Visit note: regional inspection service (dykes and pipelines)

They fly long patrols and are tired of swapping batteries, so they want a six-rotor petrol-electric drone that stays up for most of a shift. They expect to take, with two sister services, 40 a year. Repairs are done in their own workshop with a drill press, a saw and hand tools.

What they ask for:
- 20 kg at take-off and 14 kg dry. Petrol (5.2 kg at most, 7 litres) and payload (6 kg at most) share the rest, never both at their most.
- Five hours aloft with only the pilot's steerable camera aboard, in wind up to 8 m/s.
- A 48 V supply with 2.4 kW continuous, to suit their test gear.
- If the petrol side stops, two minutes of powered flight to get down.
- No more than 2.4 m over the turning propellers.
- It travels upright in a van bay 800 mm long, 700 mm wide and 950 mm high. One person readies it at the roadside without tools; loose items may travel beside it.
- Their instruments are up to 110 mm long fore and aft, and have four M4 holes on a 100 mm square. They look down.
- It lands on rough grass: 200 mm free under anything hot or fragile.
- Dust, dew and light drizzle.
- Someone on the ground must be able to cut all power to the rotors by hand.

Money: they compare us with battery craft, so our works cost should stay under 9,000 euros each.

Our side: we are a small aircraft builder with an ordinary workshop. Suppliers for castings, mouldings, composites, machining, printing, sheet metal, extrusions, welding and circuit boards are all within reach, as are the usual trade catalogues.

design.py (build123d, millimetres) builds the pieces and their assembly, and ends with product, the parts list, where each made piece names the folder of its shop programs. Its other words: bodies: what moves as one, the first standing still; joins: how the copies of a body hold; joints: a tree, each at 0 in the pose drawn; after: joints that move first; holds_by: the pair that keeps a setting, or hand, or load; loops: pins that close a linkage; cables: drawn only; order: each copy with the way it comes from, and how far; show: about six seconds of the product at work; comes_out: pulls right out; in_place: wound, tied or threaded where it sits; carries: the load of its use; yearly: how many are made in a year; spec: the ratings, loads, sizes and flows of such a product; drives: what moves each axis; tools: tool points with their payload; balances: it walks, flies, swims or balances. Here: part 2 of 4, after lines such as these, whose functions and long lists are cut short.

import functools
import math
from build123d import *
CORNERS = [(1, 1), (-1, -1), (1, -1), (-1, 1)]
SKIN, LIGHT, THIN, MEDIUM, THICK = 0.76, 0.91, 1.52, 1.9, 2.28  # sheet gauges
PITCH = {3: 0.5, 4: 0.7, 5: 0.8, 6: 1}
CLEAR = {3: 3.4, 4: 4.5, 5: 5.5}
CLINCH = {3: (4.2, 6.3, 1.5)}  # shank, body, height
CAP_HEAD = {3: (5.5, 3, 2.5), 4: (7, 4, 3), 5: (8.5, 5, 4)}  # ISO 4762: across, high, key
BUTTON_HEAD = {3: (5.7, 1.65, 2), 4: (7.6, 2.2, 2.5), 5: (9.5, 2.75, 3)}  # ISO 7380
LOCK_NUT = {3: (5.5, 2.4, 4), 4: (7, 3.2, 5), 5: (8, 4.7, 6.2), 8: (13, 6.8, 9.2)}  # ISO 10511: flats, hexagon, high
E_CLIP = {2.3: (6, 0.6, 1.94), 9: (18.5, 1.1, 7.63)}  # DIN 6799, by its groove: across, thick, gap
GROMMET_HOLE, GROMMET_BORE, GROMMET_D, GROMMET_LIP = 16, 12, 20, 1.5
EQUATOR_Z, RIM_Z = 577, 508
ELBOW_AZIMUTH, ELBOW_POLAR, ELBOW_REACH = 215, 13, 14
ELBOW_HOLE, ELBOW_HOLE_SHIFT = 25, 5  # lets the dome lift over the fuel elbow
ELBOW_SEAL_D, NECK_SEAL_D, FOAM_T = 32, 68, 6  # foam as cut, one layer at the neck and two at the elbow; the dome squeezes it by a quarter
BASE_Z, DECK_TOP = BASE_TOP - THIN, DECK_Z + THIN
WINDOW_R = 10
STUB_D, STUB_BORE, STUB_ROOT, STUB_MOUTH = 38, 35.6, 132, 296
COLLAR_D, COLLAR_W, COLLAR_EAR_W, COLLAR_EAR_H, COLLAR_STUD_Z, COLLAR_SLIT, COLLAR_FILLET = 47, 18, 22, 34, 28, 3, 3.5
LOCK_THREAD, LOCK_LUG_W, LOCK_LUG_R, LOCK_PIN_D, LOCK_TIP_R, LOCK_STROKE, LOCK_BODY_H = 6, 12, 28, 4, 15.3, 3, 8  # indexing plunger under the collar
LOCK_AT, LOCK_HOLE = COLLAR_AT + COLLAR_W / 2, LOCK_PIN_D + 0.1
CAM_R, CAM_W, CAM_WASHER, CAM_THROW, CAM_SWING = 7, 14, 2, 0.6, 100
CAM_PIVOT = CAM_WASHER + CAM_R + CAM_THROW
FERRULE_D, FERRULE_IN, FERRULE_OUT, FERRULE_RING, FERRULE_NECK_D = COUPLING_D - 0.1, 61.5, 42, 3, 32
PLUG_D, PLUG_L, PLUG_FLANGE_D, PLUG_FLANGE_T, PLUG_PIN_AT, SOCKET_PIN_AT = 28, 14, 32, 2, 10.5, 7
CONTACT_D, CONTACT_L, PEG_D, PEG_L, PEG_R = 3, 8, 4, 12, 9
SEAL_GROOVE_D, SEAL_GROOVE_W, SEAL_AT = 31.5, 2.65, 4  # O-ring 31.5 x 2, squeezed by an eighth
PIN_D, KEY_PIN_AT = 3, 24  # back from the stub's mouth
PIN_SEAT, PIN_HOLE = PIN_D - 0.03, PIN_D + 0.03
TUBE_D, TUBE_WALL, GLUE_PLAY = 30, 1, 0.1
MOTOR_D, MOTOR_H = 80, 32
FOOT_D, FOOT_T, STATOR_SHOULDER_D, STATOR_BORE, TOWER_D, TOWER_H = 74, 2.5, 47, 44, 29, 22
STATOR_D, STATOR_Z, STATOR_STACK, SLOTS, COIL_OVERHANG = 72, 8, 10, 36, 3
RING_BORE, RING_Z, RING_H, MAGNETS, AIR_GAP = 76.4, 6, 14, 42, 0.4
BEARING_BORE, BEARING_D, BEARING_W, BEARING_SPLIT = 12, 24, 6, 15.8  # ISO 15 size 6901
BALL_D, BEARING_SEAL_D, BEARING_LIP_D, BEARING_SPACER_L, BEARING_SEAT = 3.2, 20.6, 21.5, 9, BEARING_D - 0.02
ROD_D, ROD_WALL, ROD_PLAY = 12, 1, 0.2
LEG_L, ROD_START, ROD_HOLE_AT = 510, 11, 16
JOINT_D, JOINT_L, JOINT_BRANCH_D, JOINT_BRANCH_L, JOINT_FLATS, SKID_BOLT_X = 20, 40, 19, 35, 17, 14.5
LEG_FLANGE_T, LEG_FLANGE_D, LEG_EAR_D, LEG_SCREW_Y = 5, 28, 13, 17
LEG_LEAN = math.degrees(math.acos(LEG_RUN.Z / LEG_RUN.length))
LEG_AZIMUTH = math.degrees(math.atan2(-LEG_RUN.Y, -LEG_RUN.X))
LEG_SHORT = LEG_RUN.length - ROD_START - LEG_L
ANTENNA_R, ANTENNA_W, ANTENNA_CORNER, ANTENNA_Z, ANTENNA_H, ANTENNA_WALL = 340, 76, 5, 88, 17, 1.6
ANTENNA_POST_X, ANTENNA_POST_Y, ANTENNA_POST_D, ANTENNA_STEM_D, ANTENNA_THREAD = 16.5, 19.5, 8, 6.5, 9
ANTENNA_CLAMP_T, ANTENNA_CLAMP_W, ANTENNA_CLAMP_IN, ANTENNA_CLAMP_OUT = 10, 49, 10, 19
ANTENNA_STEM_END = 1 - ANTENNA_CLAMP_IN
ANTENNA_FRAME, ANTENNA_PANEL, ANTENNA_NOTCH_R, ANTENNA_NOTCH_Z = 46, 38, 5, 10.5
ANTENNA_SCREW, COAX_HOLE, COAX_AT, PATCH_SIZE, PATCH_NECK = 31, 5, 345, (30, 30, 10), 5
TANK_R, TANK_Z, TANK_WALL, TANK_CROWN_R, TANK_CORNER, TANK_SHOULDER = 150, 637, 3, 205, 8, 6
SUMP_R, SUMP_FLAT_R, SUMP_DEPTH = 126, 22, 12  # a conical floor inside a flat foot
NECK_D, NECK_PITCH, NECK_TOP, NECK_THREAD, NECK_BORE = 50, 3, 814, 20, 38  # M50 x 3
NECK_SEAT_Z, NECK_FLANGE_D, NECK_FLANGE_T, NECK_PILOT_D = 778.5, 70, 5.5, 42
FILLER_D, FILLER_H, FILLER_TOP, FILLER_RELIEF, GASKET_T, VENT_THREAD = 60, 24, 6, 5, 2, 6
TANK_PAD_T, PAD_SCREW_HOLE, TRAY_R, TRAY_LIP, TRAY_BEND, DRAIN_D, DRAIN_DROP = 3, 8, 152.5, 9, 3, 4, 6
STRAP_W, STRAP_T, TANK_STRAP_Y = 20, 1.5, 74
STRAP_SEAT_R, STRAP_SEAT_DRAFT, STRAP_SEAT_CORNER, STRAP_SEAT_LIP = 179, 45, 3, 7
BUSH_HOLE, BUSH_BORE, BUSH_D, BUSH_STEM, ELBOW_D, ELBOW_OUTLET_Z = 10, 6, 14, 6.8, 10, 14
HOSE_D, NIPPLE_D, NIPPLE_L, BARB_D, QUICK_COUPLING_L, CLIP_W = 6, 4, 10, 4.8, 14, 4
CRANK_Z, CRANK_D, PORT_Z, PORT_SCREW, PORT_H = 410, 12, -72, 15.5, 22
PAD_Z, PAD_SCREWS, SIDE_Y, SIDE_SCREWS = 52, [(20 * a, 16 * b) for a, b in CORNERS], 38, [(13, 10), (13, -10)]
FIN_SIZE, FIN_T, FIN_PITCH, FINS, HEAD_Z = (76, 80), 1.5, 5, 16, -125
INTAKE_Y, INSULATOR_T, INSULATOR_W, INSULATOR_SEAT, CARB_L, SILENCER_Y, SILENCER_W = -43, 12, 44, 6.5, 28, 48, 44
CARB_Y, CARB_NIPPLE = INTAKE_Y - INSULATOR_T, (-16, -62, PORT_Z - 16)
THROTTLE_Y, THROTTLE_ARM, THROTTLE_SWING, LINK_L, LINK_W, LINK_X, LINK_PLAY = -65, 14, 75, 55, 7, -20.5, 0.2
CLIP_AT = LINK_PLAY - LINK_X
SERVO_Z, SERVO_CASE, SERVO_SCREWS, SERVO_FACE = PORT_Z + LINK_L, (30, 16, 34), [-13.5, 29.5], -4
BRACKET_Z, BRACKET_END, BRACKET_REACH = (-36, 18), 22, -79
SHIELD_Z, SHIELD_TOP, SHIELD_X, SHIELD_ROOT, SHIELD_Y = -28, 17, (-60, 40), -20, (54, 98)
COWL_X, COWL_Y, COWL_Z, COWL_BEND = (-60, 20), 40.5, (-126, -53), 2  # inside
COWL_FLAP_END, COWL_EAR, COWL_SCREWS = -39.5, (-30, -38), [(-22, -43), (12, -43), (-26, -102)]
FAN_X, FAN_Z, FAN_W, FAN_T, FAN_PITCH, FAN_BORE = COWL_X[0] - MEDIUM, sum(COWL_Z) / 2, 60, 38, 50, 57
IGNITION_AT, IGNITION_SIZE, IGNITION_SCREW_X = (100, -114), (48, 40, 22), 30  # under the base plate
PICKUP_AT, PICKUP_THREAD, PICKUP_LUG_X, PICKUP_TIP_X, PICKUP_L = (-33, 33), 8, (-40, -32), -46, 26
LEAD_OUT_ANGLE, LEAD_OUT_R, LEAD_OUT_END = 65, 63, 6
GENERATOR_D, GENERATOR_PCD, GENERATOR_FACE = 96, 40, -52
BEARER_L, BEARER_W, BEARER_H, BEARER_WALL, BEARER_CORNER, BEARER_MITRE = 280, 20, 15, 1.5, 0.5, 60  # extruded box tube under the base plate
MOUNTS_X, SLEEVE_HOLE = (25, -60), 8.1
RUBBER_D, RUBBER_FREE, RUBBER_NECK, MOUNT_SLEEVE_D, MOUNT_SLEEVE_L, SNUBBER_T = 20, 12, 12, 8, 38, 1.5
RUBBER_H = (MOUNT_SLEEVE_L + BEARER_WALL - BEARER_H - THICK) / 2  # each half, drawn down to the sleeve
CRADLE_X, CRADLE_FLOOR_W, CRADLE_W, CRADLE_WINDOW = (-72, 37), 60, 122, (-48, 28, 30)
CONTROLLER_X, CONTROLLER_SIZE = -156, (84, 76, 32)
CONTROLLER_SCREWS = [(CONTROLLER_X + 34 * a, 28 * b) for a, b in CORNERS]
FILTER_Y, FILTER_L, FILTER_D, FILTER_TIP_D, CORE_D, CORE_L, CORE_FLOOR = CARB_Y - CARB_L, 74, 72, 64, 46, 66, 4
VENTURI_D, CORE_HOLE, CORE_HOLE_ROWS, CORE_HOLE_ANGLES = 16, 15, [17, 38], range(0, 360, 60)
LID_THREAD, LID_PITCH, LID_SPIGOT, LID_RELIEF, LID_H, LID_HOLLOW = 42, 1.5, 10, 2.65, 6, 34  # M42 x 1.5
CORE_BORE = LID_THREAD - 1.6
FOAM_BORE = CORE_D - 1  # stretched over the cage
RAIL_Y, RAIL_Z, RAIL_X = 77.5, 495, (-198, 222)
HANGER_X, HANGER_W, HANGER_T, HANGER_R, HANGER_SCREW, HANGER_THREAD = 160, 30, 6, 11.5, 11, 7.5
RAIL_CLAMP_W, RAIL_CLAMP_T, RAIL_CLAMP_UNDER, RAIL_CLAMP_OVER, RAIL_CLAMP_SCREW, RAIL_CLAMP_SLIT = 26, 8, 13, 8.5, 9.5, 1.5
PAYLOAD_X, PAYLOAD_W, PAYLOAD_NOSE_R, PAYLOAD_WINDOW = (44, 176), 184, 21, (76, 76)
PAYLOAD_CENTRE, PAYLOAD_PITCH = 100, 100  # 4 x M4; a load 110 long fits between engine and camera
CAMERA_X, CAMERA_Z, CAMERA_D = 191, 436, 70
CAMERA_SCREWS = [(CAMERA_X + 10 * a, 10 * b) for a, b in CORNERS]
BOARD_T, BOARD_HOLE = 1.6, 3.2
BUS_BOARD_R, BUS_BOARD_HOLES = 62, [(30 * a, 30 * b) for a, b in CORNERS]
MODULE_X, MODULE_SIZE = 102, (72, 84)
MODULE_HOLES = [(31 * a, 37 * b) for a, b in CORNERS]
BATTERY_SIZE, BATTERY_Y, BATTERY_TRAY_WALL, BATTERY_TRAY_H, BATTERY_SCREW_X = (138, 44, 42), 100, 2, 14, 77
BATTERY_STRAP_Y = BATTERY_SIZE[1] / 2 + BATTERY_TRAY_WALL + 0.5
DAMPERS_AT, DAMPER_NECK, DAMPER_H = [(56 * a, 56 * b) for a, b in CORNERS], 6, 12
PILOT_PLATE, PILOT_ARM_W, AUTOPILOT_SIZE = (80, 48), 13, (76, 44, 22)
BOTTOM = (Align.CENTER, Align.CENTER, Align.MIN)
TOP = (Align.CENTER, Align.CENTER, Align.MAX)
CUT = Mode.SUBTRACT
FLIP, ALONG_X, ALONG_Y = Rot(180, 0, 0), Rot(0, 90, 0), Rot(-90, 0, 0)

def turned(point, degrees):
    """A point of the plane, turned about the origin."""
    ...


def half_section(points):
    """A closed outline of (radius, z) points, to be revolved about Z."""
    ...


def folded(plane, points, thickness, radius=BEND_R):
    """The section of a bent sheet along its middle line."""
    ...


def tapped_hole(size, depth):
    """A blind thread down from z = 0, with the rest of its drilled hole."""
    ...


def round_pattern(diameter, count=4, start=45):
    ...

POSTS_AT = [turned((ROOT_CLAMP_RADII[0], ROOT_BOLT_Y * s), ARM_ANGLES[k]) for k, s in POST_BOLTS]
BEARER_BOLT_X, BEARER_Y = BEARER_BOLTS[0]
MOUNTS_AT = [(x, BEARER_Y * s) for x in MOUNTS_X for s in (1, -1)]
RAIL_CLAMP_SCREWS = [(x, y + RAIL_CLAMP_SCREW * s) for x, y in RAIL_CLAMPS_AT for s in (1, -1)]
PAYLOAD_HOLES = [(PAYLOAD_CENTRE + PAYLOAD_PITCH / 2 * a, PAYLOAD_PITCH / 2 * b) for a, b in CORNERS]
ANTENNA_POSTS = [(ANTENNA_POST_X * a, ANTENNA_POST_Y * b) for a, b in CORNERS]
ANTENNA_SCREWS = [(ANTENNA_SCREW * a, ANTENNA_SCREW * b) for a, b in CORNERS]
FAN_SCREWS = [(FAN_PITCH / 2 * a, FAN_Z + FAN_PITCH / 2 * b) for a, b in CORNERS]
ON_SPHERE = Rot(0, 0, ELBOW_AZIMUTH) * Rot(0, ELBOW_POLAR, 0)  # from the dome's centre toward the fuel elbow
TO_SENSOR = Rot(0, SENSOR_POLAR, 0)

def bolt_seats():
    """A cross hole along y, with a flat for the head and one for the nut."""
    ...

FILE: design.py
def joint_branches(hand):
    """From a front corner's centre: the frames of the leg and the cross rod, z along each. hand is 1 on the left."""
    return [Rot(0, 0, LEG_AZIMUTH * hand) * Rot(0, -LEG_LEAN, 0), Rot(90 * hand, 0, 0) * Rot(0, 0, -90)]


@functools.cache
def make_corner_joint_left():
    bore, branches = (ROD_D + ROD_PLAY) / 2, joint_branches(1)
    with BuildPart() as joint:
        with Locations(ALONG_X):
            Cylinder(JOINT_D / 2, JOINT_L)
        chamfer(joint.edges().filter_by(GeomType.CIRCLE), 1.5)
        with Locations(branches):
            Cylinder(JOINT_BRANCH_D / 2, JOINT_BRANCH_L, align=BOTTOM)
        with Locations(ALONG_X):
            Cylinder(bore, JOINT_L, mode=CUT)
        with Locations([b * Pos(0, 0, ROD_START) for b in branches]):
            Cylinder(bore, JOINT_BRANCH_L, align=BOTTOM, mode=CUT)
        with Locations([b * Pos(0, 0, ROD_START + ROD_HOLE_AT) for b in branches] + [Pos(SKID_BOLT_X, 0, 0)]):
            add(bolt_seats(), mode=CUT)
    return joint.part


def make_corner_joint_right():
    other = make_corner_joint_left()
    with BuildPart() as joint:
        add(other)
        mirror(about=Plane.XZ, mode=Mode.REPLACE)
    return joint.part


def make_leg_socket():
    """z = 0 against the base plate; the leg leans out toward +x."""
    leg = Rot(0, -LEG_LEAN, 0)
    with BuildPart() as socket:
        with Locations(leg):
            Cylinder(JOINT_D / 2, LEG_SHORT + JOINT_BRANCH_L - ROD_START, align=TOP)
        split(bisect_by=Plane.XY.offset(-LEG_FLANGE_T), keep=Keep.BOTTOM)
        with BuildSketch():
            Circle(LEG_FLANGE_D / 2)
            SlotCenterToCenter(2 * LEG_SCREW_Y, LEG_EAR_D, rotation=90)
            with Locations((0, LEG_SCREW_Y), (0, -LEG_SCREW_Y)):
                Circle(CLEAR[4] / 2, mode=CUT)
        extrude(amount=-LEG_FLANGE_T)
        with Locations(leg * Pos(0, 0, -LEG_SHORT)):
            Cylinder((ROD_D + ROD_PLAY) / 2, JOINT_BRANCH_L, align=TOP, mode=CUT)
        with Locations(leg * Pos(0, 0, -LEG_SHORT - ROD_HOLE_AT)):
            add(bolt_seats(), mode=CUT)
    return socket.part


def hanger_outline():
    rise = BASE_Z - RAIL_Z
    with BuildSketch() as outline:
        with Locations((0, -HANGER_R)):
            Rectangle(HANGER_W, HANGER_R + rise, align=(Align.CENTER, Align.MIN))
        fillet(outline.vertices().group_by(Axis.Y)[0], HANGER_R)
    return outline.sketch


def make_rail_hanger():
    """The rail runs along Z through a rubber grommet; +y lies against the base plate."""
    with BuildPart() as hanger:
        extrude(hanger_outline(), HANGER_T / 2, both=True)
        Hole(GROMMET_HOLE / 2)
        with Locations([Pos(HANGER_SCREW * s, BASE_Z - RAIL_Z, 0) * ALONG_Y for s in (1, -1)]):
            add(tapped_hole(3, HANGER_THREAD), mode=CUT)
    return hanger.part


def make_rail_clamp():
    """The rail runs along Z; the screw at +x crosses the slit and draws it shut."""
    with BuildPart() as clamp:
        with BuildSketch():
            with Locations((0, -RAIL_CLAMP_UNDER)):
                Rectangle(RAIL_CLAMP_W, RAIL_CLAMP_UNDER + RAIL_CLAMP_OVER, align=(Align.CENTER, Align.MIN))
            Circle(ROD_D / 2, mode=CUT)
            Rectangle(RAIL_CLAMP_W, RAIL_CLAMP_SLIT, align=(Align.MIN, Align.CENTER), mode=CUT)
        extrude(amount=RAIL_CLAMP_T / 2, both=True)
        with Locations([Pos(RAIL_CLAMP_SCREW * s, 0, 0) * ALONG_Y for s in (1, -1)]):
            Cylinder(CLEAR[3] / 2, RAIL_CLAMP_UNDER, align=TOP, mode=CUT)
            Cylinder(3 / 2, RAIL_CLAMP_OVER, align=BOTTOM, mode=CUT)
    return clamp.part


def make_payload_plate():
    """The camera hangs from its nose, ahead of the payload."""
    back, front = PAYLOAD_X
    with BuildPart() as plate:
        with BuildSketch() as outline:
            with Locations(((back + front) / 2, 0)):
                RectangleRounded(front - back, PAYLOAD_W, 4)
            SlotCenterPoint((front, 0), (CAMERA_X, 0), 2 * PAYLOAD_NOSE_R)
            fillet(outline.vertices().sort_by_distance((front, 0, 0))[:2], WINDOW_R)
            with Locations((PAYLOAD_CENTRE, 0)):
                RectangleRounded(*PAYLOAD_WINDOW, WINDOW_R, mode=CUT)
            for size, spots in [(CLEAR[3], RAIL_CLAMP_SCREWS + CAMERA_SCREWS), (CLEAR[4], PAYLOAD_HOLES), (8, [(CAMERA_X, 0)])]:
                with Locations(*spots):
                    Circle(size / 2, mode=CUT)
        extrude(amount=THIN)
    return plate.part


# ================================================================ satellite antennas (z from the arm's axis)
def antenna_clamp(hole, seat):
    with BuildPart() as clamp:
        with BuildSketch(Plane.XY.offset(ANTENNA_CLAMP_IN)):
            SlotOverall(ANTENNA_CLAMP_W, ANTENNA_CLAMP_T, rotation=90)
            with Locations((0, ANTENNA_POST_Y), (0, -ANTENNA_POST_Y)):
                Circle(hole / 2, mode=CUT)
        extrude(amount=ANTENNA_CLAMP_OUT - ANTENNA_CLAMP_IN)
        with Locations(ALONG_X):
            Cylinder(seat / 2, 2 * ANTENNA_CLAMP_T, mode=CUT)
    return clamp.part


def make_antenna_saddle():
    return antenna_clamp(ANTENNA_STEM_D + 0.3, TUBE_D)


def make_antenna_jaw():
    return antenna_clamp(CLEAR[3], TUBE_D)


def make_inner_antenna_saddle():
    """The inner clamp sits on the ferrule's neck."""
    return antenna_clamp(ANTENNA_STEM_D + 0.3, FERRULE_NECK_D)


def make_inner_antenna_jaw():
    return antenna_clamp(CLEAR[3], FERRULE_NECK_D)


def make_antenna_post():
    """Its shoulder presses the saddle onto the tube; its stem stops short of the jaw, so that the screw can draw both together."""
    with BuildPart() as post:
        revolve(half_section([(0, ANTENNA_STEM_END), (ANTENNA_STEM_D / 2, ANTENNA_STEM_END), (ANTENNA_STEM_D / 2, ANTENNA_CLAMP_OUT),
                              (ANTENNA_POST_D / 2, ANTENNA_CLAMP_OUT), (ANTENNA_POST_D / 2, ANTENNA_Z), (0, ANTENNA_Z)]), Axis.Z)
        with Locations(Pos(0, 0, ANTENNA_Z), Pos(0, 0, ANTENNA_STEM_END) * FLIP):
            add(tapped_hole(3, ANTENNA_THREAD), mode=CUT)
    return post.part


def make_antenna_plate():
    """The patch antenna's ground plane."""
    with BuildPart() as plate:
        with BuildSketch():
            RectangleRounded(ANTENNA_W, ANTENNA_W, ANTENNA_CORNER)
            for size, spots in [(CLEAR[3], ANTENNA_POSTS + ANTENNA_SCREWS), (COAX_HOLE, [(0, 0)])]:
                with Locations(*spots):
                    Circle(size / 2, mode=CUT)
        extrude(amount=THIN)
    return plate.part


def make_antenna_cover():
    """A skirt, a sloping shoulder with a notch at each corner, and a raised frame round a sunk panel."""
    steps = [(0, ANTENNA_W), (9, ANTENNA_W), (ANTENNA_H - 2.5, ANTENNA_W - 18)]
    with BuildPart() as cover:
        for inset, mode in ((0, Mode.ADD), (ANTENNA_WALL, CUT)):
            with BuildPart(mode=mode):
                for z, width in steps:
                    with BuildSketch(Plane.XY.offset(max(z - inset, 0))):
                        RectangleRounded(width - 2 * inset, width - 2 * inset, ANTENNA_CORNER - inset)
                loft(ruled=True)
                with Locations(*[(ANTENNA_W / 2 * a - 4 * a, ANTENNA_W / 2 * b - 4 * b, ANTENNA_NOTCH_Z - inset) for a, b in CORNERS]):
                    Cylinder(ANTENNA_NOTCH_R + inset, ANTENNA_H, align=BOTTOM, mode=CUT)
        with BuildSketch(Plane.XY.offset(steps[-1][0])):
            RectangleRounded(ANTENNA_FRAME, ANTENNA_FRAME, 3)
            RectangleRounded(ANTENNA_PANEL, ANTENNA_PANEL, 1, mode=CUT)
        extrude(amount=1)
        with Locations(*ANTENNA_SCREWS):
            Cylinder(3.6, ANTENNA_NOTCH_Z - 0.5, align=BOTTOM)
            Cylinder(1.15, 8.7, align=BOTTOM, mode=CUT)
    return cover.part


# ================================================================ fuel (z from the tank's bottom)
SUMP_HALF_TURN = math.tan(math.atan2(SUMP_DEPTH, SUMP_R - SUMP_FLAT_R) / 2)  # how far the floor's corners shift for each mm of offset
TANK_CENTRE = EQUATOR_Z - TANK_Z  # of its crown


def tank_crown(inset):
    """A sphere with a level seat for each strap, so far under the tank's outside."""
    crown, floor, lean = TANK_CROWN_R - inset, STRAP_SEAT_R - inset, math.radians(STRAP_SEAT_DRAFT)
    half, rise = STRAP_W / 2 + (STRAP_SEAT_CORNER + inset) * math.tan(math.pi / 4 - lean / 2), TANK_CROWN_R - STRAP_SEAT_R
    mouth = half + rise * math.tan(lean)
    with BuildPart() as ball:
        with BuildSketch() as outline:
            Circle(crown)
            Rectangle(crown, 2 * (TANK_R + 10), align=(Align.MIN, Align.CENTER), mode=Mode.INTERSECT)
            with Locations((0, TANK_STRAP_Y), (0, -TANK_STRAP_Y)):
                Polygon((floor, -half), (floor + rise, -mouth), (floor + rise, mouth), (floor, half), align=None, mode=CUT)
            corners = [v for v in outline.vertices() if abs(abs(v.Y) - TANK_STRAP_Y) < STRAP_W + inset]
            fillet([v for v in corners if v.X > floor + 0.01], STRAP_SEAT_LIP - inset)
            fillet([v for v in outline.vertices() if abs(v.X - floor) < 0.01], STRAP_SEAT_CORNER + inset)
        revolve(axis=Axis.Y)
    return ball.part


def tank_body(inset):
    """Everything inside a skin that lies so far under the tank's outside."""
    wall, top, shift, crown = TANK_R - inset, NECK_SEAT_Z - TANK_Z - inset, inset * SUMP_HALF_TURN, tank_crown(inset)
    with BuildPart() as body:
        with BuildSketch(Plane.XZ) as outline:
            Polygon((0, inset - SUMP_DEPTH), (SUMP_FLAT_R - shift, inset - SUMP_DEPTH), (SUMP_R - shift, inset), (wall, inset), (wall, top), (0, top), align=None)
            fillet(outline.vertices().group_by(Axis.X)[-1].sort_by(Axis.Y)[0], TANK_CORNER - inset)
        revolve(axis=Axis.Z)
        with Locations(Pos(0, 0, TANK_CENTRE) * Rot(0, 90, 0)):
            add(crown, mode=Mode.INTERSECT)
        shoulder = [e for e in body.edges() if abs(math.hypot((e @ 0.5).X, (e @ 0.5).Y) - wall) < 0.01 and min((e @ 0).Z, (e @ 1).Z) > 2 * TANK_CORNER]
        fillet(shoulder, TANK_SHOULDER - inset)
    return body.part


def make_fuel_tank():
    """7 litres and a twentieth more for them to expand; holes for the neck, the elbow and the level sensor."""
    outside, inside = tank_body(0), tank_body(TANK_WALL)
    with BuildPart() as tank:
        add(outside)
        add(inside, mode=CUT)
        with Locations((0, 0, NECK_SEAT_Z - TANK_Z)):
            Cylinder(NECK_PILOT_D / 2, 4 * TANK_WALL, mode=CUT)
        with Locations([Pos(0, 0, TANK_CENTRE) * turn * Pos(0, 0, TANK_CROWN_R) for turn in (ON_SPHERE, TO_SENSOR)]):
            Cylinder(BUSH_HOLE / 2, 4 * TANK_WALL, mode=CUT)
    return tank.part


NECK_H = NECK_TOP - NECK_SEAT_Z


def make_filler_neck():
    """z = 0 on the tank, to which its flange is spin-welded; 4 mm of wall stay under the thread."""
    bore, pilot, flange, barrel = NECK_BORE / 2, NECK_PILOT_D / 2 - 0.1, NECK_FLANGE_D / 2, NECK_D / 2
    with BuildPart() as neck:
        revolve(half_section([(bore, -TANK_WALL), (pilot - 0.5, -TANK_WALL), (pilot, 0.5 - TANK_WALL), (pilot, 0), (flange, 0), (flange, NECK_FLANGE_T),
                              (barrel, NECK_FLANGE_T), (barrel, NECK_H - 1.5), (barrel - 1.5, NECK_H), (bore, NECK_H)]), Axis.Z)
    return neck.part


def make_neck_seal():
    """Stretched over the neck; the dome only lies on it, and lifts off without drag."""
    with BuildPart() as seal:
        Cylinder(NECK_SEAL_D / 2, FOAM_T, align=BOTTOM)
        Hole(NECK_D / 2 - 0.5)
    return seal.part


def make_elbow_seal():
    """Stretched over the elbow, under the hole in the dome."""
    with BuildPart() as seal:
        Cylinder(ELBOW_SEAL_D / 2, FOAM_T, align=BOTTOM)
        with Locations((-ELBOW_HOLE_SHIFT, 0)):
            Hole(ELBOW_D / 2 - 0.5)
    return seal.part


FILLER_RECESS = FILLER_H - FILLER_TOP


def make_filler_cap():
    """z = 0 at its open end. M50 x 3 inside, with a relief that holds the gasket; the vent valve screws into its top."""
    with BuildPart() as cap:
        relief = FILLER_RECESS - FILLER_RELIEF
        revolve(half_section([(NECK_D / 2 + 0.5, 0), (FILLER_D / 2 - 1, 0), (FILLER_D / 2, 1), (FILLER_D / 2, FILLER_H - 2), (FILLER_D / 2 - 2, FILLER_H),
                              (VENT_THREAD / 2, FILLER_H), (VENT_THREAD / 2, FILLER_RECESS), (NECK_D / 2 + 0.3, FILLER_RECESS), (NECK_D / 2 + 0.3, relief),
                              (NECK_D / 2, relief), (NECK_D / 2, 0.5)]), Axis.Z)
    return cap.part


def make_filler_gasket():
    with BuildPart() as gasket:
        Cylinder(NECK_D / 2 + 0.6, GASKET_T + 0.4, align=BOTTOM)  # tight in the cap, and squeezed by 0.4 on the neck
        Hole(NECK_D / 2 - 6)
    return gasket.part


def tray_line(depth, lip=TRAY_LIP):
    """From the axis to the top of the lip, so far under the tray's inside; z = 0 on the inside of its flat ring."""
    shift = depth * SUMP_HALF_TURN
    return [(0, -SUMP_DEPTH - depth), (SUMP_FLAT_R + shift, -SUMP_DEPTH - depth), (SUMP_R + shift, -depth), (TRAY_R + depth, -depth), (TRAY_R + depth, lip)]


def make_tank_tray():
    """A dished pan that leads any leak to its drain; cone and lip stiffen the ring on which the tank stands, right over the posts."""
    with BuildPart() as tray:
        for depth, mode in ((SKIN, Mode.ADD), (0, CUT)):
            with BuildSketch(Plane.XZ) as outline:
                Polygon(*tray_line(depth), (0, TRAY_LIP), align=None)
                fillet(outline.vertices().group_by(Axis.X)[-1].sort_by(Axis.Y)[0], TRAY_BEND + depth)
            revolve(axis=Axis.Z, mode=mode)
        Hole(DRAIN_D / 2)
        with Locations(*POSTS_AT):
            Hole(CLEAR[3] / 2)
    return tray.part


def make_tank_pad():
    with BuildPart() as pad:
        Cylinder(TRAY_R - TRAY_BEND, TANK_PAD_T, align=BOTTOM)
        Hole(SUMP_R)
        with Locations(*POSTS_AT):
            Hole(PAD_SCREW_HOLE / 2)
    return pad.part


# ================================================================ generator set (from the crank's centre)
CRADLE_TOP = BASE_Z - BEARER_H - RUBBER_H - CRANK_Z


def make_engine_bearer():
    """Seats two rubber mounts and takes their shaking to two arm clamps; z = 0 under the base plate.

    The mounts' sleeves pass its lower wall and bear on its upper one, and the mitres leave its nuts open from below.
    """
    top = BEARER_L / 2
    bottom = top - BEARER_H * math.tan(math.radians(BEARER_MITRE))
    with BuildPart() as bearer:
        with BuildSketch(Plane.YZ):
            with Locations((0, -BEARER_H / 2)):
                RectangleRounded(BEARER_W, BEARER_H, BEARER_CORNER)
                Rectangle(BEARER_W - 2 * BEARER_WALL, BEARER_H - 2 * BEARER_WALL, mode=CUT)
        extrude(amount=top, both=True)
        with BuildSketch(Plane.XZ):
            Polygon((-bottom, -BEARER_H), (bottom, -BEARER_H), (top, 0), (-top, 0), align=None)
        extrude(amount=BEARER_W, both=True, mode=Mode.INTERSECT)
        with GridLocations(2 * BEARER_BOLT_X, 0, 2, 1):
            Hole(CLEAR[3] / 2)
        with Locations([Pos(x, 0, -BEARER_H) * FLIP for x in MOUNTS_X]):
            CounterBoreHole(CLEAR[5] / 2, SLEEVE_HOLE / 2, BEARER_WALL)
    return bearer.part


def make_engine_cradle():
    """A hat section: the engine hangs under its floor, and its brims lie between the halves of the rubber mounts."""
    floor, brim, wall = PAD_Z + THICK / 2, CRADLE_TOP - THICK / 2, (CRADLE_FLOOR_W - THICK) / 2
    middle = [(-CRADLE_W / 2, brim), (-wall, brim), (-wall, floor), (wall, floor), (wall, brim), (CRADLE_W / 2, brim)]
    with BuildPart() as cradle:
        extrude(folded(Plane.YZ.offset(CRADLE_X[0]), middle, THICK), CRADLE_X[1] - CRADLE_X[0], dir=(1, 0, 0))
        with BuildSketch():
            with Locations(*PAD_SCREWS):
                Circle(CLEAR[5] / 2)
            with Locations(*MOUNTS_AT):
                Circle(RUBBER_NECK / 2)
            with Locations((CRADLE_WINDOW[0], 0)):
                RectangleRounded(*CRADLE_WINDOW[1:], WINDOW_R)
        extrude(amount=CRADLE_TOP, mode=CUT)
    return cradle.part


COWL_SIDE_Z, COWL_FLAP_Y = (COWL_Z[0] + COWL_BEND, COWL_Z[1] - COWL_BEND), COWL_Y - COWL_BEND


def make_cowl():
    """Carries the fan 24 mm behind the fins, and leads all its air through them; it slides on from the tail, over the ports."""
    (back, front), (low, high), half = COWL_X, COWL_Z, MEDIUM / 2
    with BuildPart() as cowl:
        sides = [(front, -COWL_Y - half), (back - half, -COWL_Y - half), (back - half, COWL_Y + half), (front, COWL_Y + half)]
        extrude(folded(Plane.XY.offset(COWL_SIDE_Z[0]), sides, MEDIUM, COWL_BEND), COWL_SIDE_Z[1] - COWL_SIDE_Z[0], dir=(0, 0, 1))
        flaps = [(COWL_FLAP_END, low - half), (back - half, low - half), (back - half, high + half), (COWL_FLAP_END, high + half)]
        extrude(folded(Plane.XZ, flaps, MEDIUM, COWL_BEND), COWL_FLAP_Y, both=True)
        with Locations(*[(COWL_EAR[0], y, COWL_SIDE_Z[1]) for y in (COWL_Y, -COWL_Y - MEDIUM)]):
            Box(front - COWL_EAR[0], MEDIUM, COWL_EAR[1] - COWL_SIDE_Z[1], align=Align.MIN)
        with BuildSketch(Plane.XZ):
            SlotCenterPoint((0, PORT_Z), (PORT_SCREW, PORT_Z), PORT_H + 2)
            with Locations((0, PORT_Z)):
                Rectangle(front, PORT_H + 2, align=(Align.MIN, Align.CENTER))
            with Locations(*COWL_SCREWS):
                Circle(CLEAR[4] / 2)
        extrude(amount=2 * COWL_Y, both=True, mode=CUT)
        with BuildSketch(Plane.YZ.offset(back)):
            with Locations((0, FAN_Z)):
                Circle(FAN_BORE / 2)
            with Locations(*FAN_SCREWS):
                Circle(CLEAR[4] / 2)
        extrude(amount=-MEDIUM, mode=CUT)
    return cowl.part


SERVO_MIDDLE = SERVO_Z + sum(SERVO_SCREWS) / 2


def make_servo_bracket():
    """Stiff enough to ring, with the servo on it, only above the engine's top speed."""
    with BuildPart() as bracket:
        corner = (SERVO_FACE + THICK / 2, -SIDE_Y - THICK / 2)
        extrude(folded(Plane.XY.offset(BRACKET_Z[0]), [(BRACKET_END, corner[1]), corner, (corner[0], BRACKET_REACH)], THICK),
                BRACKET_Z[1] - BRACKET_Z[0], dir=(0, 0, 1))
        with BuildSketch(Plane.XZ):
            with Locations(*SIDE_SCREWS):
                Circle(CLEAR[4] / 2)
        extrude(amount=2 * SIDE_Y, mode=CUT)
        with BuildSketch(Plane.YZ):
            with Locations((THROTTLE_Y, SERVO_MIDDLE)):
                Rectangle(SERVO_CASE[1] + 0.6, SERVO_CASE[2] + 0.6)
            with Locations(*[(THROTTLE_Y, SERVO_Z + z) for z in SERVO_SCREWS]):
                Circle(CLEAR[3] / 2)
        extrude(amount=SERVO_FACE, mode=CUT)
    return bracket.part


def make_heat_shield():
    """Lies between the silencer and the hub."""
    with BuildPart() as shield:
        corner = (SIDE_Y + THICK / 2, SHIELD_Z + THICK / 2)
        extrude(folded(Plane.YZ.offset(SHIELD_ROOT), [(corner[0], SHIELD_TOP), corner, (SHIELD_Y[1], corner[1])], THICK),
                SHIELD_X[1] - SHIELD_ROOT, dir=(1, 0, 0))
        with Locations((SHIELD_X[0], SHIELD_Y[0], SHIELD_Z)):
            Box(SHIELD_ROOT - SHIELD_X[0], SHIELD_Y[1] - SHIELD_Y[0], THICK, align=Align.MIN)
        with BuildSketch(Plane.XZ):
            with Locations(*SIDE_SCREWS):
                Circle(CLEAR[4] / 2)
        extrude(amount=-2 * SIDE_Y, mode=CUT)
    return shield.part


def make_throttle_link():
    with BuildPart() as link:
        with BuildSketch():
            SlotCenterToCenter(LINK_L, LINK_W)
            with GridLocations(LINK_L, 0, 2, 1):
                Circle(PIN_D / 2, mode=CUT)
        extrude(amount=THIN)
    return link.part


def make_filter_core():
    """The cage inside the foam; z = 0 on the carburettor, whose two screws clamp its floor."""
    with BuildPart() as core:
        Cylinder(CORE_D / 2, CORE_L, align=BOTTOM)
        with Locations((0, 0, CORE_FLOOR)):
            Cylinder(CORE_BORE / 2, CORE_L, align=BOTTOM, mode=CUT)
        with Locations((0, 0, CORE_L)):
            Cylinder(LID_THREAD / 2, LID_SPIGOT + 2, align=TOP, mode=CUT)
        Hole(VENTURI_D / 2)
        with Locations((0, PORT_SCREW), (0, -PORT_SCREW)):
            Cylinder(CLEAR[5] / 2, CORE_FLOOR, align=BOTTOM, mode=CUT)
        with Locations([Pos(0, 0, z) * Rot(0, 0, a) * ALONG_X for z in CORE_HOLE_ROWS for a in CORE_HOLE_ANGLES]):
            Cylinder(CORE_HOLE / 2, CORE_D, align=BOTTOM, mode=CUT)
    return core.part


def make_filter_lid():
    """z = 0 on the cage's end. It unscrews to reach the carburettor's screws; the foam grips its rim and keeps it from turning."""
    major, neck = LID_THREAD / 2, LID_THREAD / 2 - 1.1
    with BuildPart() as lid:
        revolve(half_section([(0, LID_H - 2), (LID_HOLLOW / 2, LID_H - 2), (LID_HOLLOW / 2, -LID_SPIGOT), (major - 1, -LID_SPIGOT), (major, 1 - LID_SPIGOT),
                              (major, -LID_RELIEF), (neck, -LID_RELIEF), (neck, 0), (CORE_D / 2, 0), (CORE_D / 2, LID_H - 1), (CORE_D / 2 - 1, LID_H), (0, LID_H)]), Axis.Z)
    return lid.part


# ================================================================ electrics
def make_distribution_board():
    with BuildPart() as board:
        with BuildSketch():
            RegularPolygon(BUS_BOARD_R, 12, major_radius=False, rotation=15)
            with Locations(*BUS_BOARD_HOLES):
                Circle(BOARD_HOLE / 2, mode=CUT)
        extrude(amount=BOARD_T)
    return board.part


def make_power_module():
    with BuildPart() as board:
        with BuildSketch():
            Rectangle(*MODULE_SIZE)
            with Locations(*MODULE_HOLES):
                Circle(BOARD_HOLE / 2, mode=CUT)
        extrude(amount=BOARD_T)
    return board.part


def make_autopilot_plate():
    """Bridges the deck's hatch, and pulls off its four dampers."""
    with BuildPart() as plate:
        with BuildSketch():
            RectangleRounded(*PILOT_PLATE, 6)
            for x, y in DAMPERS_AT[::2]:
                SlotCenterPoint((0, 0), (x, y), PILOT_ARM_W)
            with Locations(*DAMPERS_AT):
                Circle(DAMPER_NECK / 2, mode=CUT)
        extrude(amount=THIN)
    return plate.part


def make_battery_tray():
    long, wide = BATTERY_SIZE[0] + 1, BATTERY_SIZE[1] + 1
    with BuildPart() as tray:
        with BuildSketch():
            SlotCenterToCenter(2 * BATTERY_SCREW_X, 10)
            with GridLocations(2 * BATTERY_SCREW_X, 0, 2, 1):
                Circle(CLEAR[3] / 2, mode=CUT)
        extrude(amount=3)
        with BuildSketch():
            RectangleRounded(long + 2 * BATTERY_TRAY_WALL, wide + 2 * BATTERY_TRAY_WALL, 4)
        extrude(amount=BATTERY_TRAY_H)
        with BuildSketch(Plane.XY.offset(BATTERY_TRAY_WALL)):
            RectangleRounded(long, wide, 2)
        extrude(amount=BATTERY_TRAY_H, mode=CUT)
        with BuildSketch():
            with GridLocations(long / 2, 0, 2, 1):
                RectangleRounded(long / 2 - 20, wide - 16, 6)
        extrude(amount=BATTERY_TRAY_WALL, mode=CUT)
    return tray.part


# ================================================================ bought: fasteners
@functools.cache
def make_screw(name):
    """By its standard name; z = 0 under the head."""
    standard, size = name.split()
    d, length = map(float, size.lstrip("M").split("x"))
    across, high, key = {"ISO4762": CAP_HEAD, "ISO7380": BUTTON_HEAD, "TAPPING": {2.9: (5.5, 2.4, 1.6)}}[standard][d]
    crown = [(across / 2, 0.9 * high), (across / 2 - 0.1 * high, high)] if standard == "ISO4762" else \
        [(across / 2, 0.15 * high), (0.42 * across, 0.6 * high), (0.27 * across, high)]
    point = (0.3, 0.8 * d) if standard == "TAPPING" else (0.38 * d, 0.12 * d)
    with BuildPart() as screw:
        revolve(half_section([(0, -length), (point[0], -length), (d / 2, point[1] - length), (d / 2, 0), (across / 2, 0), *crown, (0, high)]), Axis.Z)
        with BuildSketch(Plane.XY.offset(high)):
            RegularPolygon(key / 2, 6, major_radius=False)
        extrude(amount=-0.55 * high, mode=CUT)
    return screw.part


@functools.cache
def make_lock_nut(size):
    flats, hexagon, high = LOCK_NUT[size]
    with BuildPart() as nut:
        with BuildSketch():
            RegularPolygon(flats / 2, 6, major_radius=False)
        extrude(amount=hexagon)
        Cylinder(0.46 * flats, high, align=BOTTOM)
        Hole(size / 2)
    return nut.part

@functools.cache
def make_clinch_nut(size):
    shank, body, high = CLINCH[size]
    with BuildPart() as nut:
        Cylinder(body / 2, high, align=BOTTOM)
        Cylinder(shank / 2, 0.9, align=TOP)
        Hole(size / 2)
    return nut.part


@functools.cache
def make_ring(bore, outside, high):
    """Washers, sleeves and standoffs."""
    with BuildPart() as ring:
        Cylinder(outside / 2, high, align=BOTTOM)
        Hole(bore / 2)
    return ring.part


@functools.cache
def make_dowel(length):
    with BuildPart() as pin:
        Cylinder(PIN_D / 2, length, align=BOTTOM)
        chamfer(pin.edges().filter_by(GeomType.CIRCLE), 0.3)
    return pin.part


def make_o_ring():
    with BuildPart() as ring:
        Torus(SEAL_GROOVE_D / 2 + 1, 1)
    return ring.part


@functools.cache
def make_e_clip(groove):
    outside, thick, gap = E_CLIP[groove]
    with BuildPart() as clip:
        Cylinder(outside / 2, thick, align=BOTTOM)
        Hole(groove / 2)
        Box(outside, gap, thick, align=(Align.MIN, Align.CENTER, Align.MIN), mode=CUT)
    return clip.part


@functools.cache
def raceway():
    with BuildPart() as track:
        with Locations((0, 0, BEARING_W / 2)):
            Torus((BEARING_BORE + BEARING_D) / 4, BALL_D / 2)
    return track.part


def make_outer_ring():
    """With the balls' track and both rubber seals, which lie below its faces."""
    balls = raceway()
    with BuildPart() as ring:
        Cylinder(BEARING_D / 2, BEARING_W, align=BOTTOM)
        Hole(BEARING_SPLIT / 2)
        with Locations((0, 0, 0), (0, 0, BEARING_W)):
            Cylinder(BEARING_SEAL_D / 2, 0.6, mode=CUT)
        add(balls)
    return ring.part


def make_inner_ring():
    balls = raceway()
    with BuildPart() as ring:
        Cylinder(BEARING_SPLIT / 2, BEARING_W, align=BOTTOM)
        Hole(BEARING_BORE / 2)
        add(balls, mode=CUT)
    return ring.part


@functools.cache
def make_grommet(grip, hole=GROMMET_HOLE, bore=GROMMET_BORE, outside=GROMMET_D):
    """The wall that it sits in lies from z = 0 to the grip."""
    lip = GROMMET_LIP
    with BuildPart() as grommet:
        revolve(half_section([(bore / 2, -lip), (outside / 2 - 1, -lip), (outside / 2, 0), (hole / 2, 0), (hole / 2, grip), (outside / 2, grip),
                              (outside / 2 - 1, grip + lip), (bore / 2, grip + lip)]), Axis.Z)
    return grommet.part


def make_damper():
    neck, top = DAMPER_NECK / 2, DAMPER_H + THIN
    with BuildPart() as damper:
        revolve(half_section([(0, -THIN - 2), (neck - 0.5, -THIN - 2), (neck + 1, -THIN), (neck, -THIN), (neck, 0), (5, 0), (6.5, 4), (6.5, DAMPER_H - 4),
                              (5, DAMPER_H), (neck, DAMPER_H), (neck, top), (neck + 1, top), (neck - 0.5, top + 2), (0, top + 2)]), Axis.Z)
    return damper.part


def make_cam_stud():
    """The cam lever's M5 stud with its washer and cross pin; z = 0 on the collar's ear."""
    with BuildPart() as stud:
        with Locations((0, 0, CAM_PIVOT)):
            Cylinder(5 / 2, CAM_PIVOT + COLLAR_EAR_W + 8, align=TOP)
        Cylinder(6, CAM_WASHER, align=BOTTOM)
        with Locations(Pos(0, 0, CAM_PIVOT) * ALONG_X):
            Cylinder(3.5, CAM_W)
    return stud.part


def make_cam_lever():
    """Shut, with the cam's lobe on the washer; the handle hangs toward -y."""
    with BuildPart() as lever:
        with BuildSketch(Plane.YZ):
            with BuildLine():
                Polyline((-2, 9), (-12, 13), (-28, 14.5), (-55, 14), (-86, 11), (-86, 14), (-55, 18), (-28, 19), (-10, 18), (2, 15), close=True)
            make_face()
            with Locations((0, CAM_WASHER + CAM_R)):
                Circle(CAM_R)
            with Locations((0, CAM_PIVOT)):
                Circle(3.55, mode=CUT)
        extrude(amount=CAM_W / 2, both=True)
        with BuildSketch(Plane.YZ):  # the stud's room, from shut to open
            with Locations((0, CAM_PIVOT)):
                Polygon((-2.5, 0), (-2.5, -12), (14, -12), turned((2.5, -14), CAM_SWING), turned((2.5, 0), CAM_SWING), align=None)
        extrude(amount=2.7, both=True, mode=CUT)
        with BuildSketch():
            with Locations((0, -66)):
                SlotOverall(26, 5, rotation=90)
        extrude(amount=20, mode=CUT)
    return lever.part


def make_tank_strap():
    """Over its seat in the tank and under the tray, where two posts keep it from sliding outward."""
    with BuildPart() as strap:
        for out, mode in ((STRAP_T, Mode.ADD), (0, CUT)):
            under = [(r, z - TANK_PAD_T) for r, z in tray_line(SKIN + out)]
            with BuildPart(mode=mode):
                revolve(half_section([*under, (TANK_R + out, 60), (TANK_R + out, TANK_R), (0, TANK_R)]), Axis.Z)
                with Locations(Pos(0, 0, TANK_CENTRE) * ALONG_Y):
                    Cylinder(STRAP_SEAT_R + out, 3 * TANK_R, mode=Mode.INTERSECT)
        with Locations((0, TANK_STRAP_Y, 0)):
            Box(3 * TANK_R, STRAP_W, 3 * TANK_R, mode=Mode.INTERSECT)
    return strap.part


def make_battery_strap():
    """Round pack, tray and deck; z = 0 on the deck."""
    side, top, pack = BATTERY_STRAP_Y, BATTERY_TRAY_WALL + BATTERY_SIZE[2], BATTERY_SIZE[1] / 2
    with BuildPart() as strap:
        with BuildSketch(Plane.YZ):
            for t, mode in ((STRAP_T, Mode.ADD), (0, CUT)):
                half = [(side + t, -THIN - t), (side + t, BATTERY_TRAY_H), (pack + t, top + t)]
                Polygon(*half, *[(-y, z) for y, z in half[::-1]], align=None, mode=mode)
        extrude(amount=STRAP_W / 2, both=True)
    return strap.part


# ================================================================ bought: rotor drives
def make_stator():
    """72 x 10 stack with 36 wound teeth."""
    with BuildPart() as stator:
        with BuildSketch(Plane.XY.offset(STATOR_Z)):
            Circle(STATOR_D / 2)
            Circle(STATOR_D / 2 - 1.5, mode=CUT)
            Circle(STATOR_BORE / 2 + 3)
            Circle(STATOR_BORE / 2, mode=CUT)
        extrude(amount=STATOR_STACK)
        with BuildSketch(Plane.XY.offset(STATOR_Z - COIL_OVERHANG)):
            with PolarLocations(STATOR_D / 2 - 6.2, SLOTS, 5):
                Rectangle(10.4, 3.2)
        extrude(amount=STATOR_STACK + 2 * COIL_OVERHANG)
    return stator.part


def make_magnet_ring():
    with BuildPart() as ring:
        with BuildSketch(Plane.XY.offset(RING_Z)):
            Circle(MOTOR_D / 2)
            Circle(RING_BORE / 2, mode=CUT)
        extrude(amount=RING_H)
        with BuildSketch(Plane.XY.offset(STATOR_Z)):
            with PolarLocations(STATOR_D / 2 + AIR_GAP + 1, MAGNETS):
                Rectangle(2, 4.4)
        extrude(amount=STATOR_STACK)
    return ring.part


@functools.cache
def make_case(size, corner=3):
    """A cased unit: battery, controller, receiver, antenna."""
    with BuildPart() as case:
        with BuildSketch():
            RectangleRounded(size[0], size[1], corner)
        extrude(amount=size[2])
        chamfer(case.edges().group_by(Axis.Z)[-1], 0.8)
    return case.part


def make_patch_antenna():
    """Its lead leaves through a neck underneath."""
    case = make_case(PATCH_SIZE)
    with BuildPart() as antenna:
        add(case)
        Cylinder(COAX_HOLE / 2 - 0.2, PATCH_NECK, align=TOP)
    return antenna.part


CONTACTS = [(0, -9), (0, -4.5), (0, 0), (0, 4.5)]  # plus, minus, and coaxial contacts for the signal and the antenna


def make_arm_socket():
    """z = 0 on its face. Its contacts float; either of two holes takes the pin that clocks it, one for each sense of rotor."""
    with BuildPart() as socket:
        Cylinder(FERRULE_D / 2, PLUG_L, align=TOP)
        for size, depth, spots in ((CONTACT_D, CONTACT_L, CONTACTS), (PEG_D + 0.3, PEG_L, [(PEG_R, 0)])):
            with Locations(*spots):
                Cylinder(size / 2, depth, align=TOP, mode=CUT)
                Cone(size / 2, size / 2 + 0.5, 0.5, align=TOP, mode=CUT)
        with Locations([Rot(0, 0, a) * Pos(FERRULE_D / 2, 0, -SOCKET_PIN_AT) * ALONG_X for a in (0, 180)]):
            Cylinder(PIN_HOLE / 2, 5, align=TOP, mode=CUT)
    return socket.part


def make_arm_plug():
    """z = 0 behind its flange, on the ferrule's nose. Its peg leads the contacts in, or butts on a socket of the other sense."""
    with BuildPart() as plug:
        Cylinder(PLUG_D / 2 - 0.05, PLUG_L, align=BOTTOM)
        Cylinder(PLUG_FLANGE_D / 2, PLUG_FLANGE_T, align=TOP)
        for size, length, spots in ((CONTACT_D, CONTACT_L, CONTACTS), (PEG_D, PEG_L, [(PEG_R, 0)])):
            with Locations(*spots):
                Cylinder(size / 2, PLUG_FLANGE_T + length, align=TOP)
            chamfer(plug.edges().group_by(Axis.Z)[0], size / 4)
        with Locations([Rot(0, 0, a) * Pos(PLUG_D / 2, 0, PLUG_PIN_AT) * ALONG_X for a in (0, 180)]):
            Cylinder(PIN_HOLE / 2, 3.2, align=TOP, mode=CUT)
    return plug.part


LOCK_NOSE = LOCK_LUG_R - STUB_D / 2 - 1


def make_lock_body():
    """z = 0 on the collar's lug."""
    with BuildPart() as body:
        with BuildSketch():
            RegularPolygon(4, 6, major_radius=False)
        extrude(amount=LOCK_BODY_H)
        Cylinder(LOCK_THREAD / 2, LOCK_NOSE, align=TOP)
        Hole(LOCK_HOLE / 2)
        with Locations((0, 0, 1)):
            Cylinder(3, 3 + LOCK_STROKE, align=BOTTOM, mode=CUT)
    return body.part


def make_lock_pin():
    """Sprung into the ferrule's hole; its knob stands proud until the arm is home."""
    pin, tip, knob = LOCK_PIN_D / 2, LOCK_TIP_R - LOCK_LUG_R, LOCK_BODY_H + 0.1
    with BuildPart() as plunger:
        revolve(half_section([(0, tip), (pin - 0.3, tip), (pin, tip + 0.3), (pin, 1), (2.9, 1), (2.9, 4), (pin, 4), (pin, knob), (4, knob), (4, knob + 2),
                              (6, knob + 4), (6, knob + 6), (5, knob + 7), (0, knob + 7)]), Axis.Z)
    return plunger.part


# ================================================================ bought: generator set
def thread(size, place, depth, male=False, pitch=None):
    """A bought part's thread, down the -z of that place."""
    return {"male": male, "d": size, "pitch": pitch or PITCH[size], "from": tuple(place.position), "to": tuple((place * Pos(0, 0, -depth)).position)}


FACE_LEFT, FACE_RIGHT, FACE_FRONT, FACE_BACK = ALONG_Y, ALONG_Y * FLIP, ALONG_X, ALONG_X * FLIP
ENGINE_TAPS = {"pad": (5, [Pos(x, y, PAD_Z) for x, y in PAD_SCREWS], 12),
               "intake": (5, [Pos(PORT_SCREW * s, INTAKE_Y, PORT_Z) * FACE_RIGHT for s in (1, -1)], 13),
               "exhaust": (5, [Pos(PORT_SCREW * s, SILENCER_Y, PORT_Z) * FACE_LEFT for s in (1, -1)], 13),
               "sides": (4, [Pos(x, SIDE_Y * s, z) * face for s, face in ((-1, FACE_RIGHT), (1, FACE_LEFT)) for x, z in SIDE_SCREWS], 9),
               "cowl": (4, [Pos(x, COWL_Y * s, z) * face for s, face in ((-1, FACE_RIGHT), (1, FACE_LEFT)) for x, z in COWL_SCREWS], 9),
               "generator": (4, [Pos(GENERATOR_FACE, y, z) * FACE_BACK for y, z in round_pattern(GENERATOR_PCD, 3, 90)], 10)}
PICKUP_SEAT = Pos(PICKUP_LUG_X[1], *PICKUP_AT) * FACE_FRONT
INSULATOR_TAPS = [Pos(0, PORT_SCREW * s, INSULATOR_T) for s in (1, -1)]


def make_engine():
    """Two-stroke single of 35 cm3, bore 40 and stroke 28, cylinder down.

    Its fins have 0.13 m2, and leave 1100 mm2 open beside the barrel: at 25 m/s they shed 1.7 kW with the head at 215 C.
    """
    with BuildPart() as engine:
        with Locations(ALONG_X):
            Cylinder(34, 80)
        with Locations(Pos(-40, 0, 0) * FACE_BACK):
            Cylinder(26, -40 - GENERATOR_FACE, align=BOTTOM)
        Box(56, 46, PAD_Z, align=BOTTOM)
        Box(44, 2 * SIDE_Y, 32)
        Box(56, 56, 40, align=TOP)
        Cylinder(25, -HEAD_Z, align=TOP)
        for k in range(FINS):
            with BuildSketch(Plane.XY.offset(HEAD_Z + FIN_PITCH * k)):
                RectangleRounded(*FIN_SIZE, 12)
        extrude(amount=FIN_T)
        with BuildSketch(Plane.XZ.offset(-INTAKE_Y)):  # the necks of both ports
            SlotCenterPoint((0, PORT_Z), (PORT_SCREW - 5, PORT_Z), PORT_H)
        extrude(amount=INTAKE_Y - SILENCER_Y)
        with Locations(ENGINE_TAPS["cowl"][1]):
            Cylinder(4, COWL_Y, align=TOP)
        with BuildSketch(Plane.YZ.offset(PICKUP_LUG_X[0])):
            SlotCenterPoint((PICKUP_AT[0] / 2, PICKUP_AT[1] / 2), PICKUP_AT, PICKUP_THREAD + 6)
            with Locations(PICKUP_AT):
                Circle(PICKUP_THREAD / 2, mode=CUT)
        extrude(amount=PICKUP_LUG_X[1] - PICKUP_LUG_X[0])
        with Locations((0, 0, HEAD_Z)):  # spark plug and its cap
            Cylinder(8, 10, align=TOP)
            Cylinder(6, 32, align=TOP)
        with Locations(Pos(GENERATOR_FACE, 0, 0) * ALONG_X):
            Cylinder(CRANK_D / 2 + 0.05, 84, align=BOTTOM, mode=CUT)
        with Locations(ALONG_X):
            Cylinder(28, 28, mode=CUT)
        Cylinder(20, 104, align=TOP, mode=CUT)
        with Locations(Pos(0, 0, PORT_Z) * ALONG_Y):
            Cylinder(8, 100, mode=CUT)
        for size, places, depth in ENGINE_TAPS.values():
            with Locations(places):
                Cylinder(size / 2, depth, align=TOP, mode=CUT)
    return engine.part


def make_insulator():
    """z = 0 on the intake port. Two sunk screws hold it to the cylinder; the carburettor's two go into its inserts, so no metal bridges it."""
    with BuildPart() as insulator:
        with BuildSketch():
            RectangleRounded(INSULATOR_W, INSULATOR_W, 14)
            Circle(VENTURI_D / 2, mode=CUT)
        extrude(amount=INSULATOR_T)
        with Locations((PORT_SCREW, 0, INSULATOR_T), (-PORT_SCREW, 0, INSULATOR_T)):
            CounterBoreHole(CLEAR[5] / 2, 4.75, INSULATOR_T - INSULATOR_SEAT)
        with Locations(INSULATOR_TAPS):
            Cylinder(5 / 2, 10, align=TOP, mode=CUT)
    return insulator.part


def make_crank_pickup():
    """z = 0 under its lock nut; its tip lies 1 mm from the rim of the magnet cup."""
    with BuildPart() as pickup:
        with Locations((0, 0, PICKUP_TIP_X - PICKUP_LUG_X[1])):
            Cylinder(PICKUP_THREAD / 2, PICKUP_L, align=BOTTOM)
        with BuildSketch():
            RegularPolygon(6.5, 6, major_radius=False)
        extrude(amount=4)
    return pickup.part


def make_crankshaft():
    """Along z, which points to the tail; a key drives the generator, and an M8 lock nut holds it."""
    with BuildPart() as crank:
        revolve(half_section([(0, -31.5), (CRANK_D / 2, -31.5), (CRANK_D / 2, -13.8), (26, -13.8), (26, 13.8), (CRANK_D / 2, 13.8), (CRANK_D / 2, 72),
                              (5, 72), (5, 87), (4, 87), (4, 100), (0, 100)]), Axis.Z)
        Box(60, 60, 10, mode=CUT)
        with Locations((14, 0, 0)):
            Cylinder(6, 10)
        with Locations((5, 0, 79)):
            Box(3, 3, 10)
    return crank.part


def make_generator_stator():
    """24 wound teeth; z = 0 on the crankcase. A potted arm takes the phases out past the magnet cup, to a block 7 mm clear of it."""
    with BuildPart() as stator:
        Cylinder(27, 16, align=BOTTOM)
        with PolarLocations(33.5, 24):
            with Locations((0, 0, 8)):
                Box(15, 5.5, 22)
        with BuildSketch(Plane.XZ.rotated((0, 0, LEAD_OUT_ANGLE))):
            inner, outer = LEAD_OUT_R - 8, LEAD_OUT_R + 8
            Polygon((28, 0), (28, -11), (outer, -11), (outer, LEAD_OUT_END), (inner, LEAD_OUT_END), (inner, -7.5), (36, -7.5), (36, 0), align=None)
        extrude(amount=10, both=True)
        Hole(12)
        with Locations(*round_pattern(GENERATOR_PCD, 3, 0)):
            Hole(CLEAR[4] / 2)
    return stator.part


def make_generator_rotor():
    """The magnet cup, in the crankshaft's frame; the ignition's trigger magnet lies in its rim."""
    with BuildPart() as rotor:
        outside = GENERATOR_D / 2
        revolve(half_section([(5, 72), (10, 72), (10, 82), (outside - 2, 82), (outside - 2, 69), (41.6, 69), (41.6, 51), (outside - 4, 51), (outside - 4, 47),
                              (outside, 47), (outside, 83), (outside - 3, 86), (12, 86), (12, 88), (5, 88)]), Axis.Z)
        with Locations((5, 0, 80)):
            Box(3.2, 3, 16, mode=CUT)
        with Locations((0, 0, 84)):
            with PolarLocations(28, 6):
                Cylinder(9, 4, mode=CUT)
    return rotor.part


@functools.cache
def nipple():
    """A barbed hose nipple up from z = 0; the clip sits behind the barb."""
    stem, barb = NIPPLE_D / 2, CLIP_W + 2
    with BuildPart() as hose_end:
        revolve(half_section([(1.25, 0), (stem, 0), (stem, barb), (BARB_D / 2, barb), (stem - 0.3, NIPPLE_L), (1.25, NIPPLE_L)]), Axis.Z)
    return hose_end.part


def make_carburettor():
    """Its origin lies on the throttle shaft."""
    with BuildPart() as carburettor:
        with Locations((0, CARB_Y - CARB_L / 2 - THROTTLE_Y, 0)):
            Box(32, CARB_L, 42)
        with Locations(Pos(0, -THROTTLE_Y, -PORT_Z) * Pos(CARB_NIPPLE) * FACE_BACK):
            add(nipple())
        with Locations(ALONG_Y):
            Cylinder(VENTURI_D / 2, 2 * CARB_L, mode=CUT)
        with Locations([Pos(0, 0, PORT_SCREW * s) * ALONG_Y for s in (1, -1)]):
            Cylinder(CLEAR[5] / 2, 2 * CARB_L, mode=CUT)
        with Locations(ALONG_X):
            Cylinder(2.55, 32, mode=CUT)
    return carburettor.part


@functools.cache
def make_throttle_arm():
    """The arm of throttle and servo alike, with its grooved pin: z points to the tail from the carburettor's middle."""
    face = CLIP_AT - THIN - 2 * LINK_PLAY
    with BuildPart() as arm:
        with BuildSketch(Plane.XY.offset(face)):
            SlotCenterPoint((THROTTLE_ARM / 2, 0), (THROTTLE_ARM, 0), LINK_W)
        extrude(amount=-2.5)
        with Locations((THROTTLE_ARM, 0, face)):
            Cylinder(1.15, THIN + 2, align=BOTTOM)
            Cylinder(PIN_D / 2 - 0.03, CLIP_AT - face, align=BOTTOM)
        with Locations((THROTTLE_ARM, 0, CLIP_AT + 0.65)):
            Cylinder(PIN_D / 2 - 0.03, 1, align=BOTTOM)
    return arm.part


def make_throttle():
    """Shaft, butterfly and arm, at idle."""
    arm = make_throttle_arm()
    with BuildPart() as throttle:
        add(arm)
        with Locations((0, 0, -16)):
            Cylinder(2.5, 33, align=BOTTOM)
        with Locations(Rot(0, 0, THROTTLE_SWING) * Rot(0, 0, -THROTTLE_SWING / 2) * ALONG_Y * Rot(0, THROTTLE_SWING, 0)):
            Cylinder(7.7, 1)
    return throttle.part


def make_servo():
    """Its origin lies on its shaft, in line with the carburettor's middle."""
    long, wide, high = SERVO_CASE
    middle = SERVO_MIDDLE - SERVO_Z
    with BuildPart() as servo:
        with Locations((long / 2 - 14, 0, middle)):
            Box(long, wide, high)
        with Locations((SERVO_FACE - 1, 0, middle)):
            Box(2, wide - 4, high + 17)
        with Locations([Pos(0, 0, z) * ALONG_X for z in SERVO_SCREWS]):
            Cylinder(CLEAR[3] / 2, 20, mode=CUT)
        with Locations(Pos(-14, 0, 0) * ALONG_X):
            Cylinder(2.55, 8, align=BOTTOM, mode=CUT)
    return servo.part


def make_servo_horn():
    arm = make_throttle_arm()
    with BuildPart() as horn:
        add(arm)
        with Locations((0, 0, 6.1)):
            Cylinder(2.5, 11, align=BOTTOM)
    return horn.part


def make_air_filter():
    with BuildPart() as foam:
        revolve(half_section([(FOAM_BORE / 2, 1), (FILTER_D / 2, 1), (FILTER_TIP_D / 2, FILTER_L - 1), (FILTER_TIP_D / 2 - 2, FILTER_L + 1),
                              (FOAM_BORE / 2, FILTER_L + 1)]), Axis.Z)
    return foam.part


def make_silencer():
    """z = 0 on the exhaust port; x runs with the craft's, and y points down. It blows out sideways, away from the fan."""
    with BuildPart() as silencer:
        for inset, mode in ((0, Mode.ADD), (1, CUT)):
            with BuildSketch(Plane.XY.offset(inset)):
                with Locations((4, 14)):
                    RectangleRounded(72 - 2 * inset, 84 - 2 * inset, 16 - inset)
            extrude(amount=SILENCER_W - 2 * inset, mode=mode)
        with Locations((4, 36, SILENCER_W - 1)):
            Cylinder(8, 30, align=BOTTOM)
            Cylinder(7, 30, align=BOTTOM, mode=CUT)
        Cylinder(8, 1, align=BOTTOM, mode=CUT)
        with Locations((PORT_SCREW, 0), (-PORT_SCREW, 0)):
            Cylinder(4.5, SILENCER_W, align=BOTTOM)
            Hole(CLEAR[5] / 2)
    return silencer.part


def make_fan():
    with BuildPart() as fan:
        with BuildSketch():
            RectangleRounded(FAN_W, FAN_W, 4)
            Circle(FAN_BORE / 2, mode=CUT)
            Circle(13)
            with PolarLocations(20.5, 7):
                Rectangle(18, 1.5, rotation=20)
            with GridLocations(FAN_PITCH, FAN_PITCH, 2, 2):
                Circle(CLEAR[4] / 2, mode=CUT)
        extrude(amount=FAN_T)
    return fan.part


def make_ignition():
    """z = 0 on the base plate, away from the engine's heat."""
    case = make_case(IGNITION_SIZE)
    with BuildPart() as ignition:
        with BuildSketch():
            SlotCenterToCenter(2 * IGNITION_SCREW_X, 8)
            with GridLocations(2 * IGNITION_SCREW_X, 0, 2, 1):
                Circle(CLEAR[3] / 2, mode=CUT)
        extrude(amount=3)
        add(case)
    return ignition.part


def make_generator_controller():
    """Rectifier, starter, governor and over-voltage clamp; its fins hang in the open air."""
    long, wide, high = CONTROLLER_SIZE
    with BuildPart() as controller:
        Box(long, wide, high, align=TOP)
        with Locations((0, 0, -high)):
            with GridLocations(0, 8, 1, 9):
                Box(long, 6, 12, align=BOTTOM, mode=CUT)
        with Locations(*[(x - CONTROLLER_X, y) for x, y in CONTROLLER_SCREWS]):
            Cylinder(4 / 2, 9, align=TOP, mode=CUT)
    return controller.part


# ================================================================ bought: fittings, switches and camera
def make_rubber_mount():
    """One half, at its free height; z = 0 on the cradle's brim, in whose hole its spigot meets the other's."""
    with BuildPart() as mount:
        Cylinder(RUBBER_D / 2, RUBBER_FREE, align=BOTTOM)
        Cylinder(RUBBER_NECK / 2, THICK / 2, align=TOP)
        Hole(MOUNT_SLEEVE_D / 2)
    return mount.part


BUSH_UNDER = -TANK_WALL - 2 * GROMMET_LIP
BUSH_PLUG = [(NIPPLE_D / 2 + 1, BUSH_UNDER - 3), (BUSH_STEM / 2 + 0.4, BUSH_UNDER), (BUSH_STEM / 2, BUSH_UNDER), (BUSH_STEM / 2, 0)]
DIP_NIPPLE = Pos(0, 0, BUSH_UNDER - 3) * FLIP
ELBOW_OUTLET = Pos(ELBOW_REACH, 0, ELBOW_OUTLET_Z) * ALONG_X
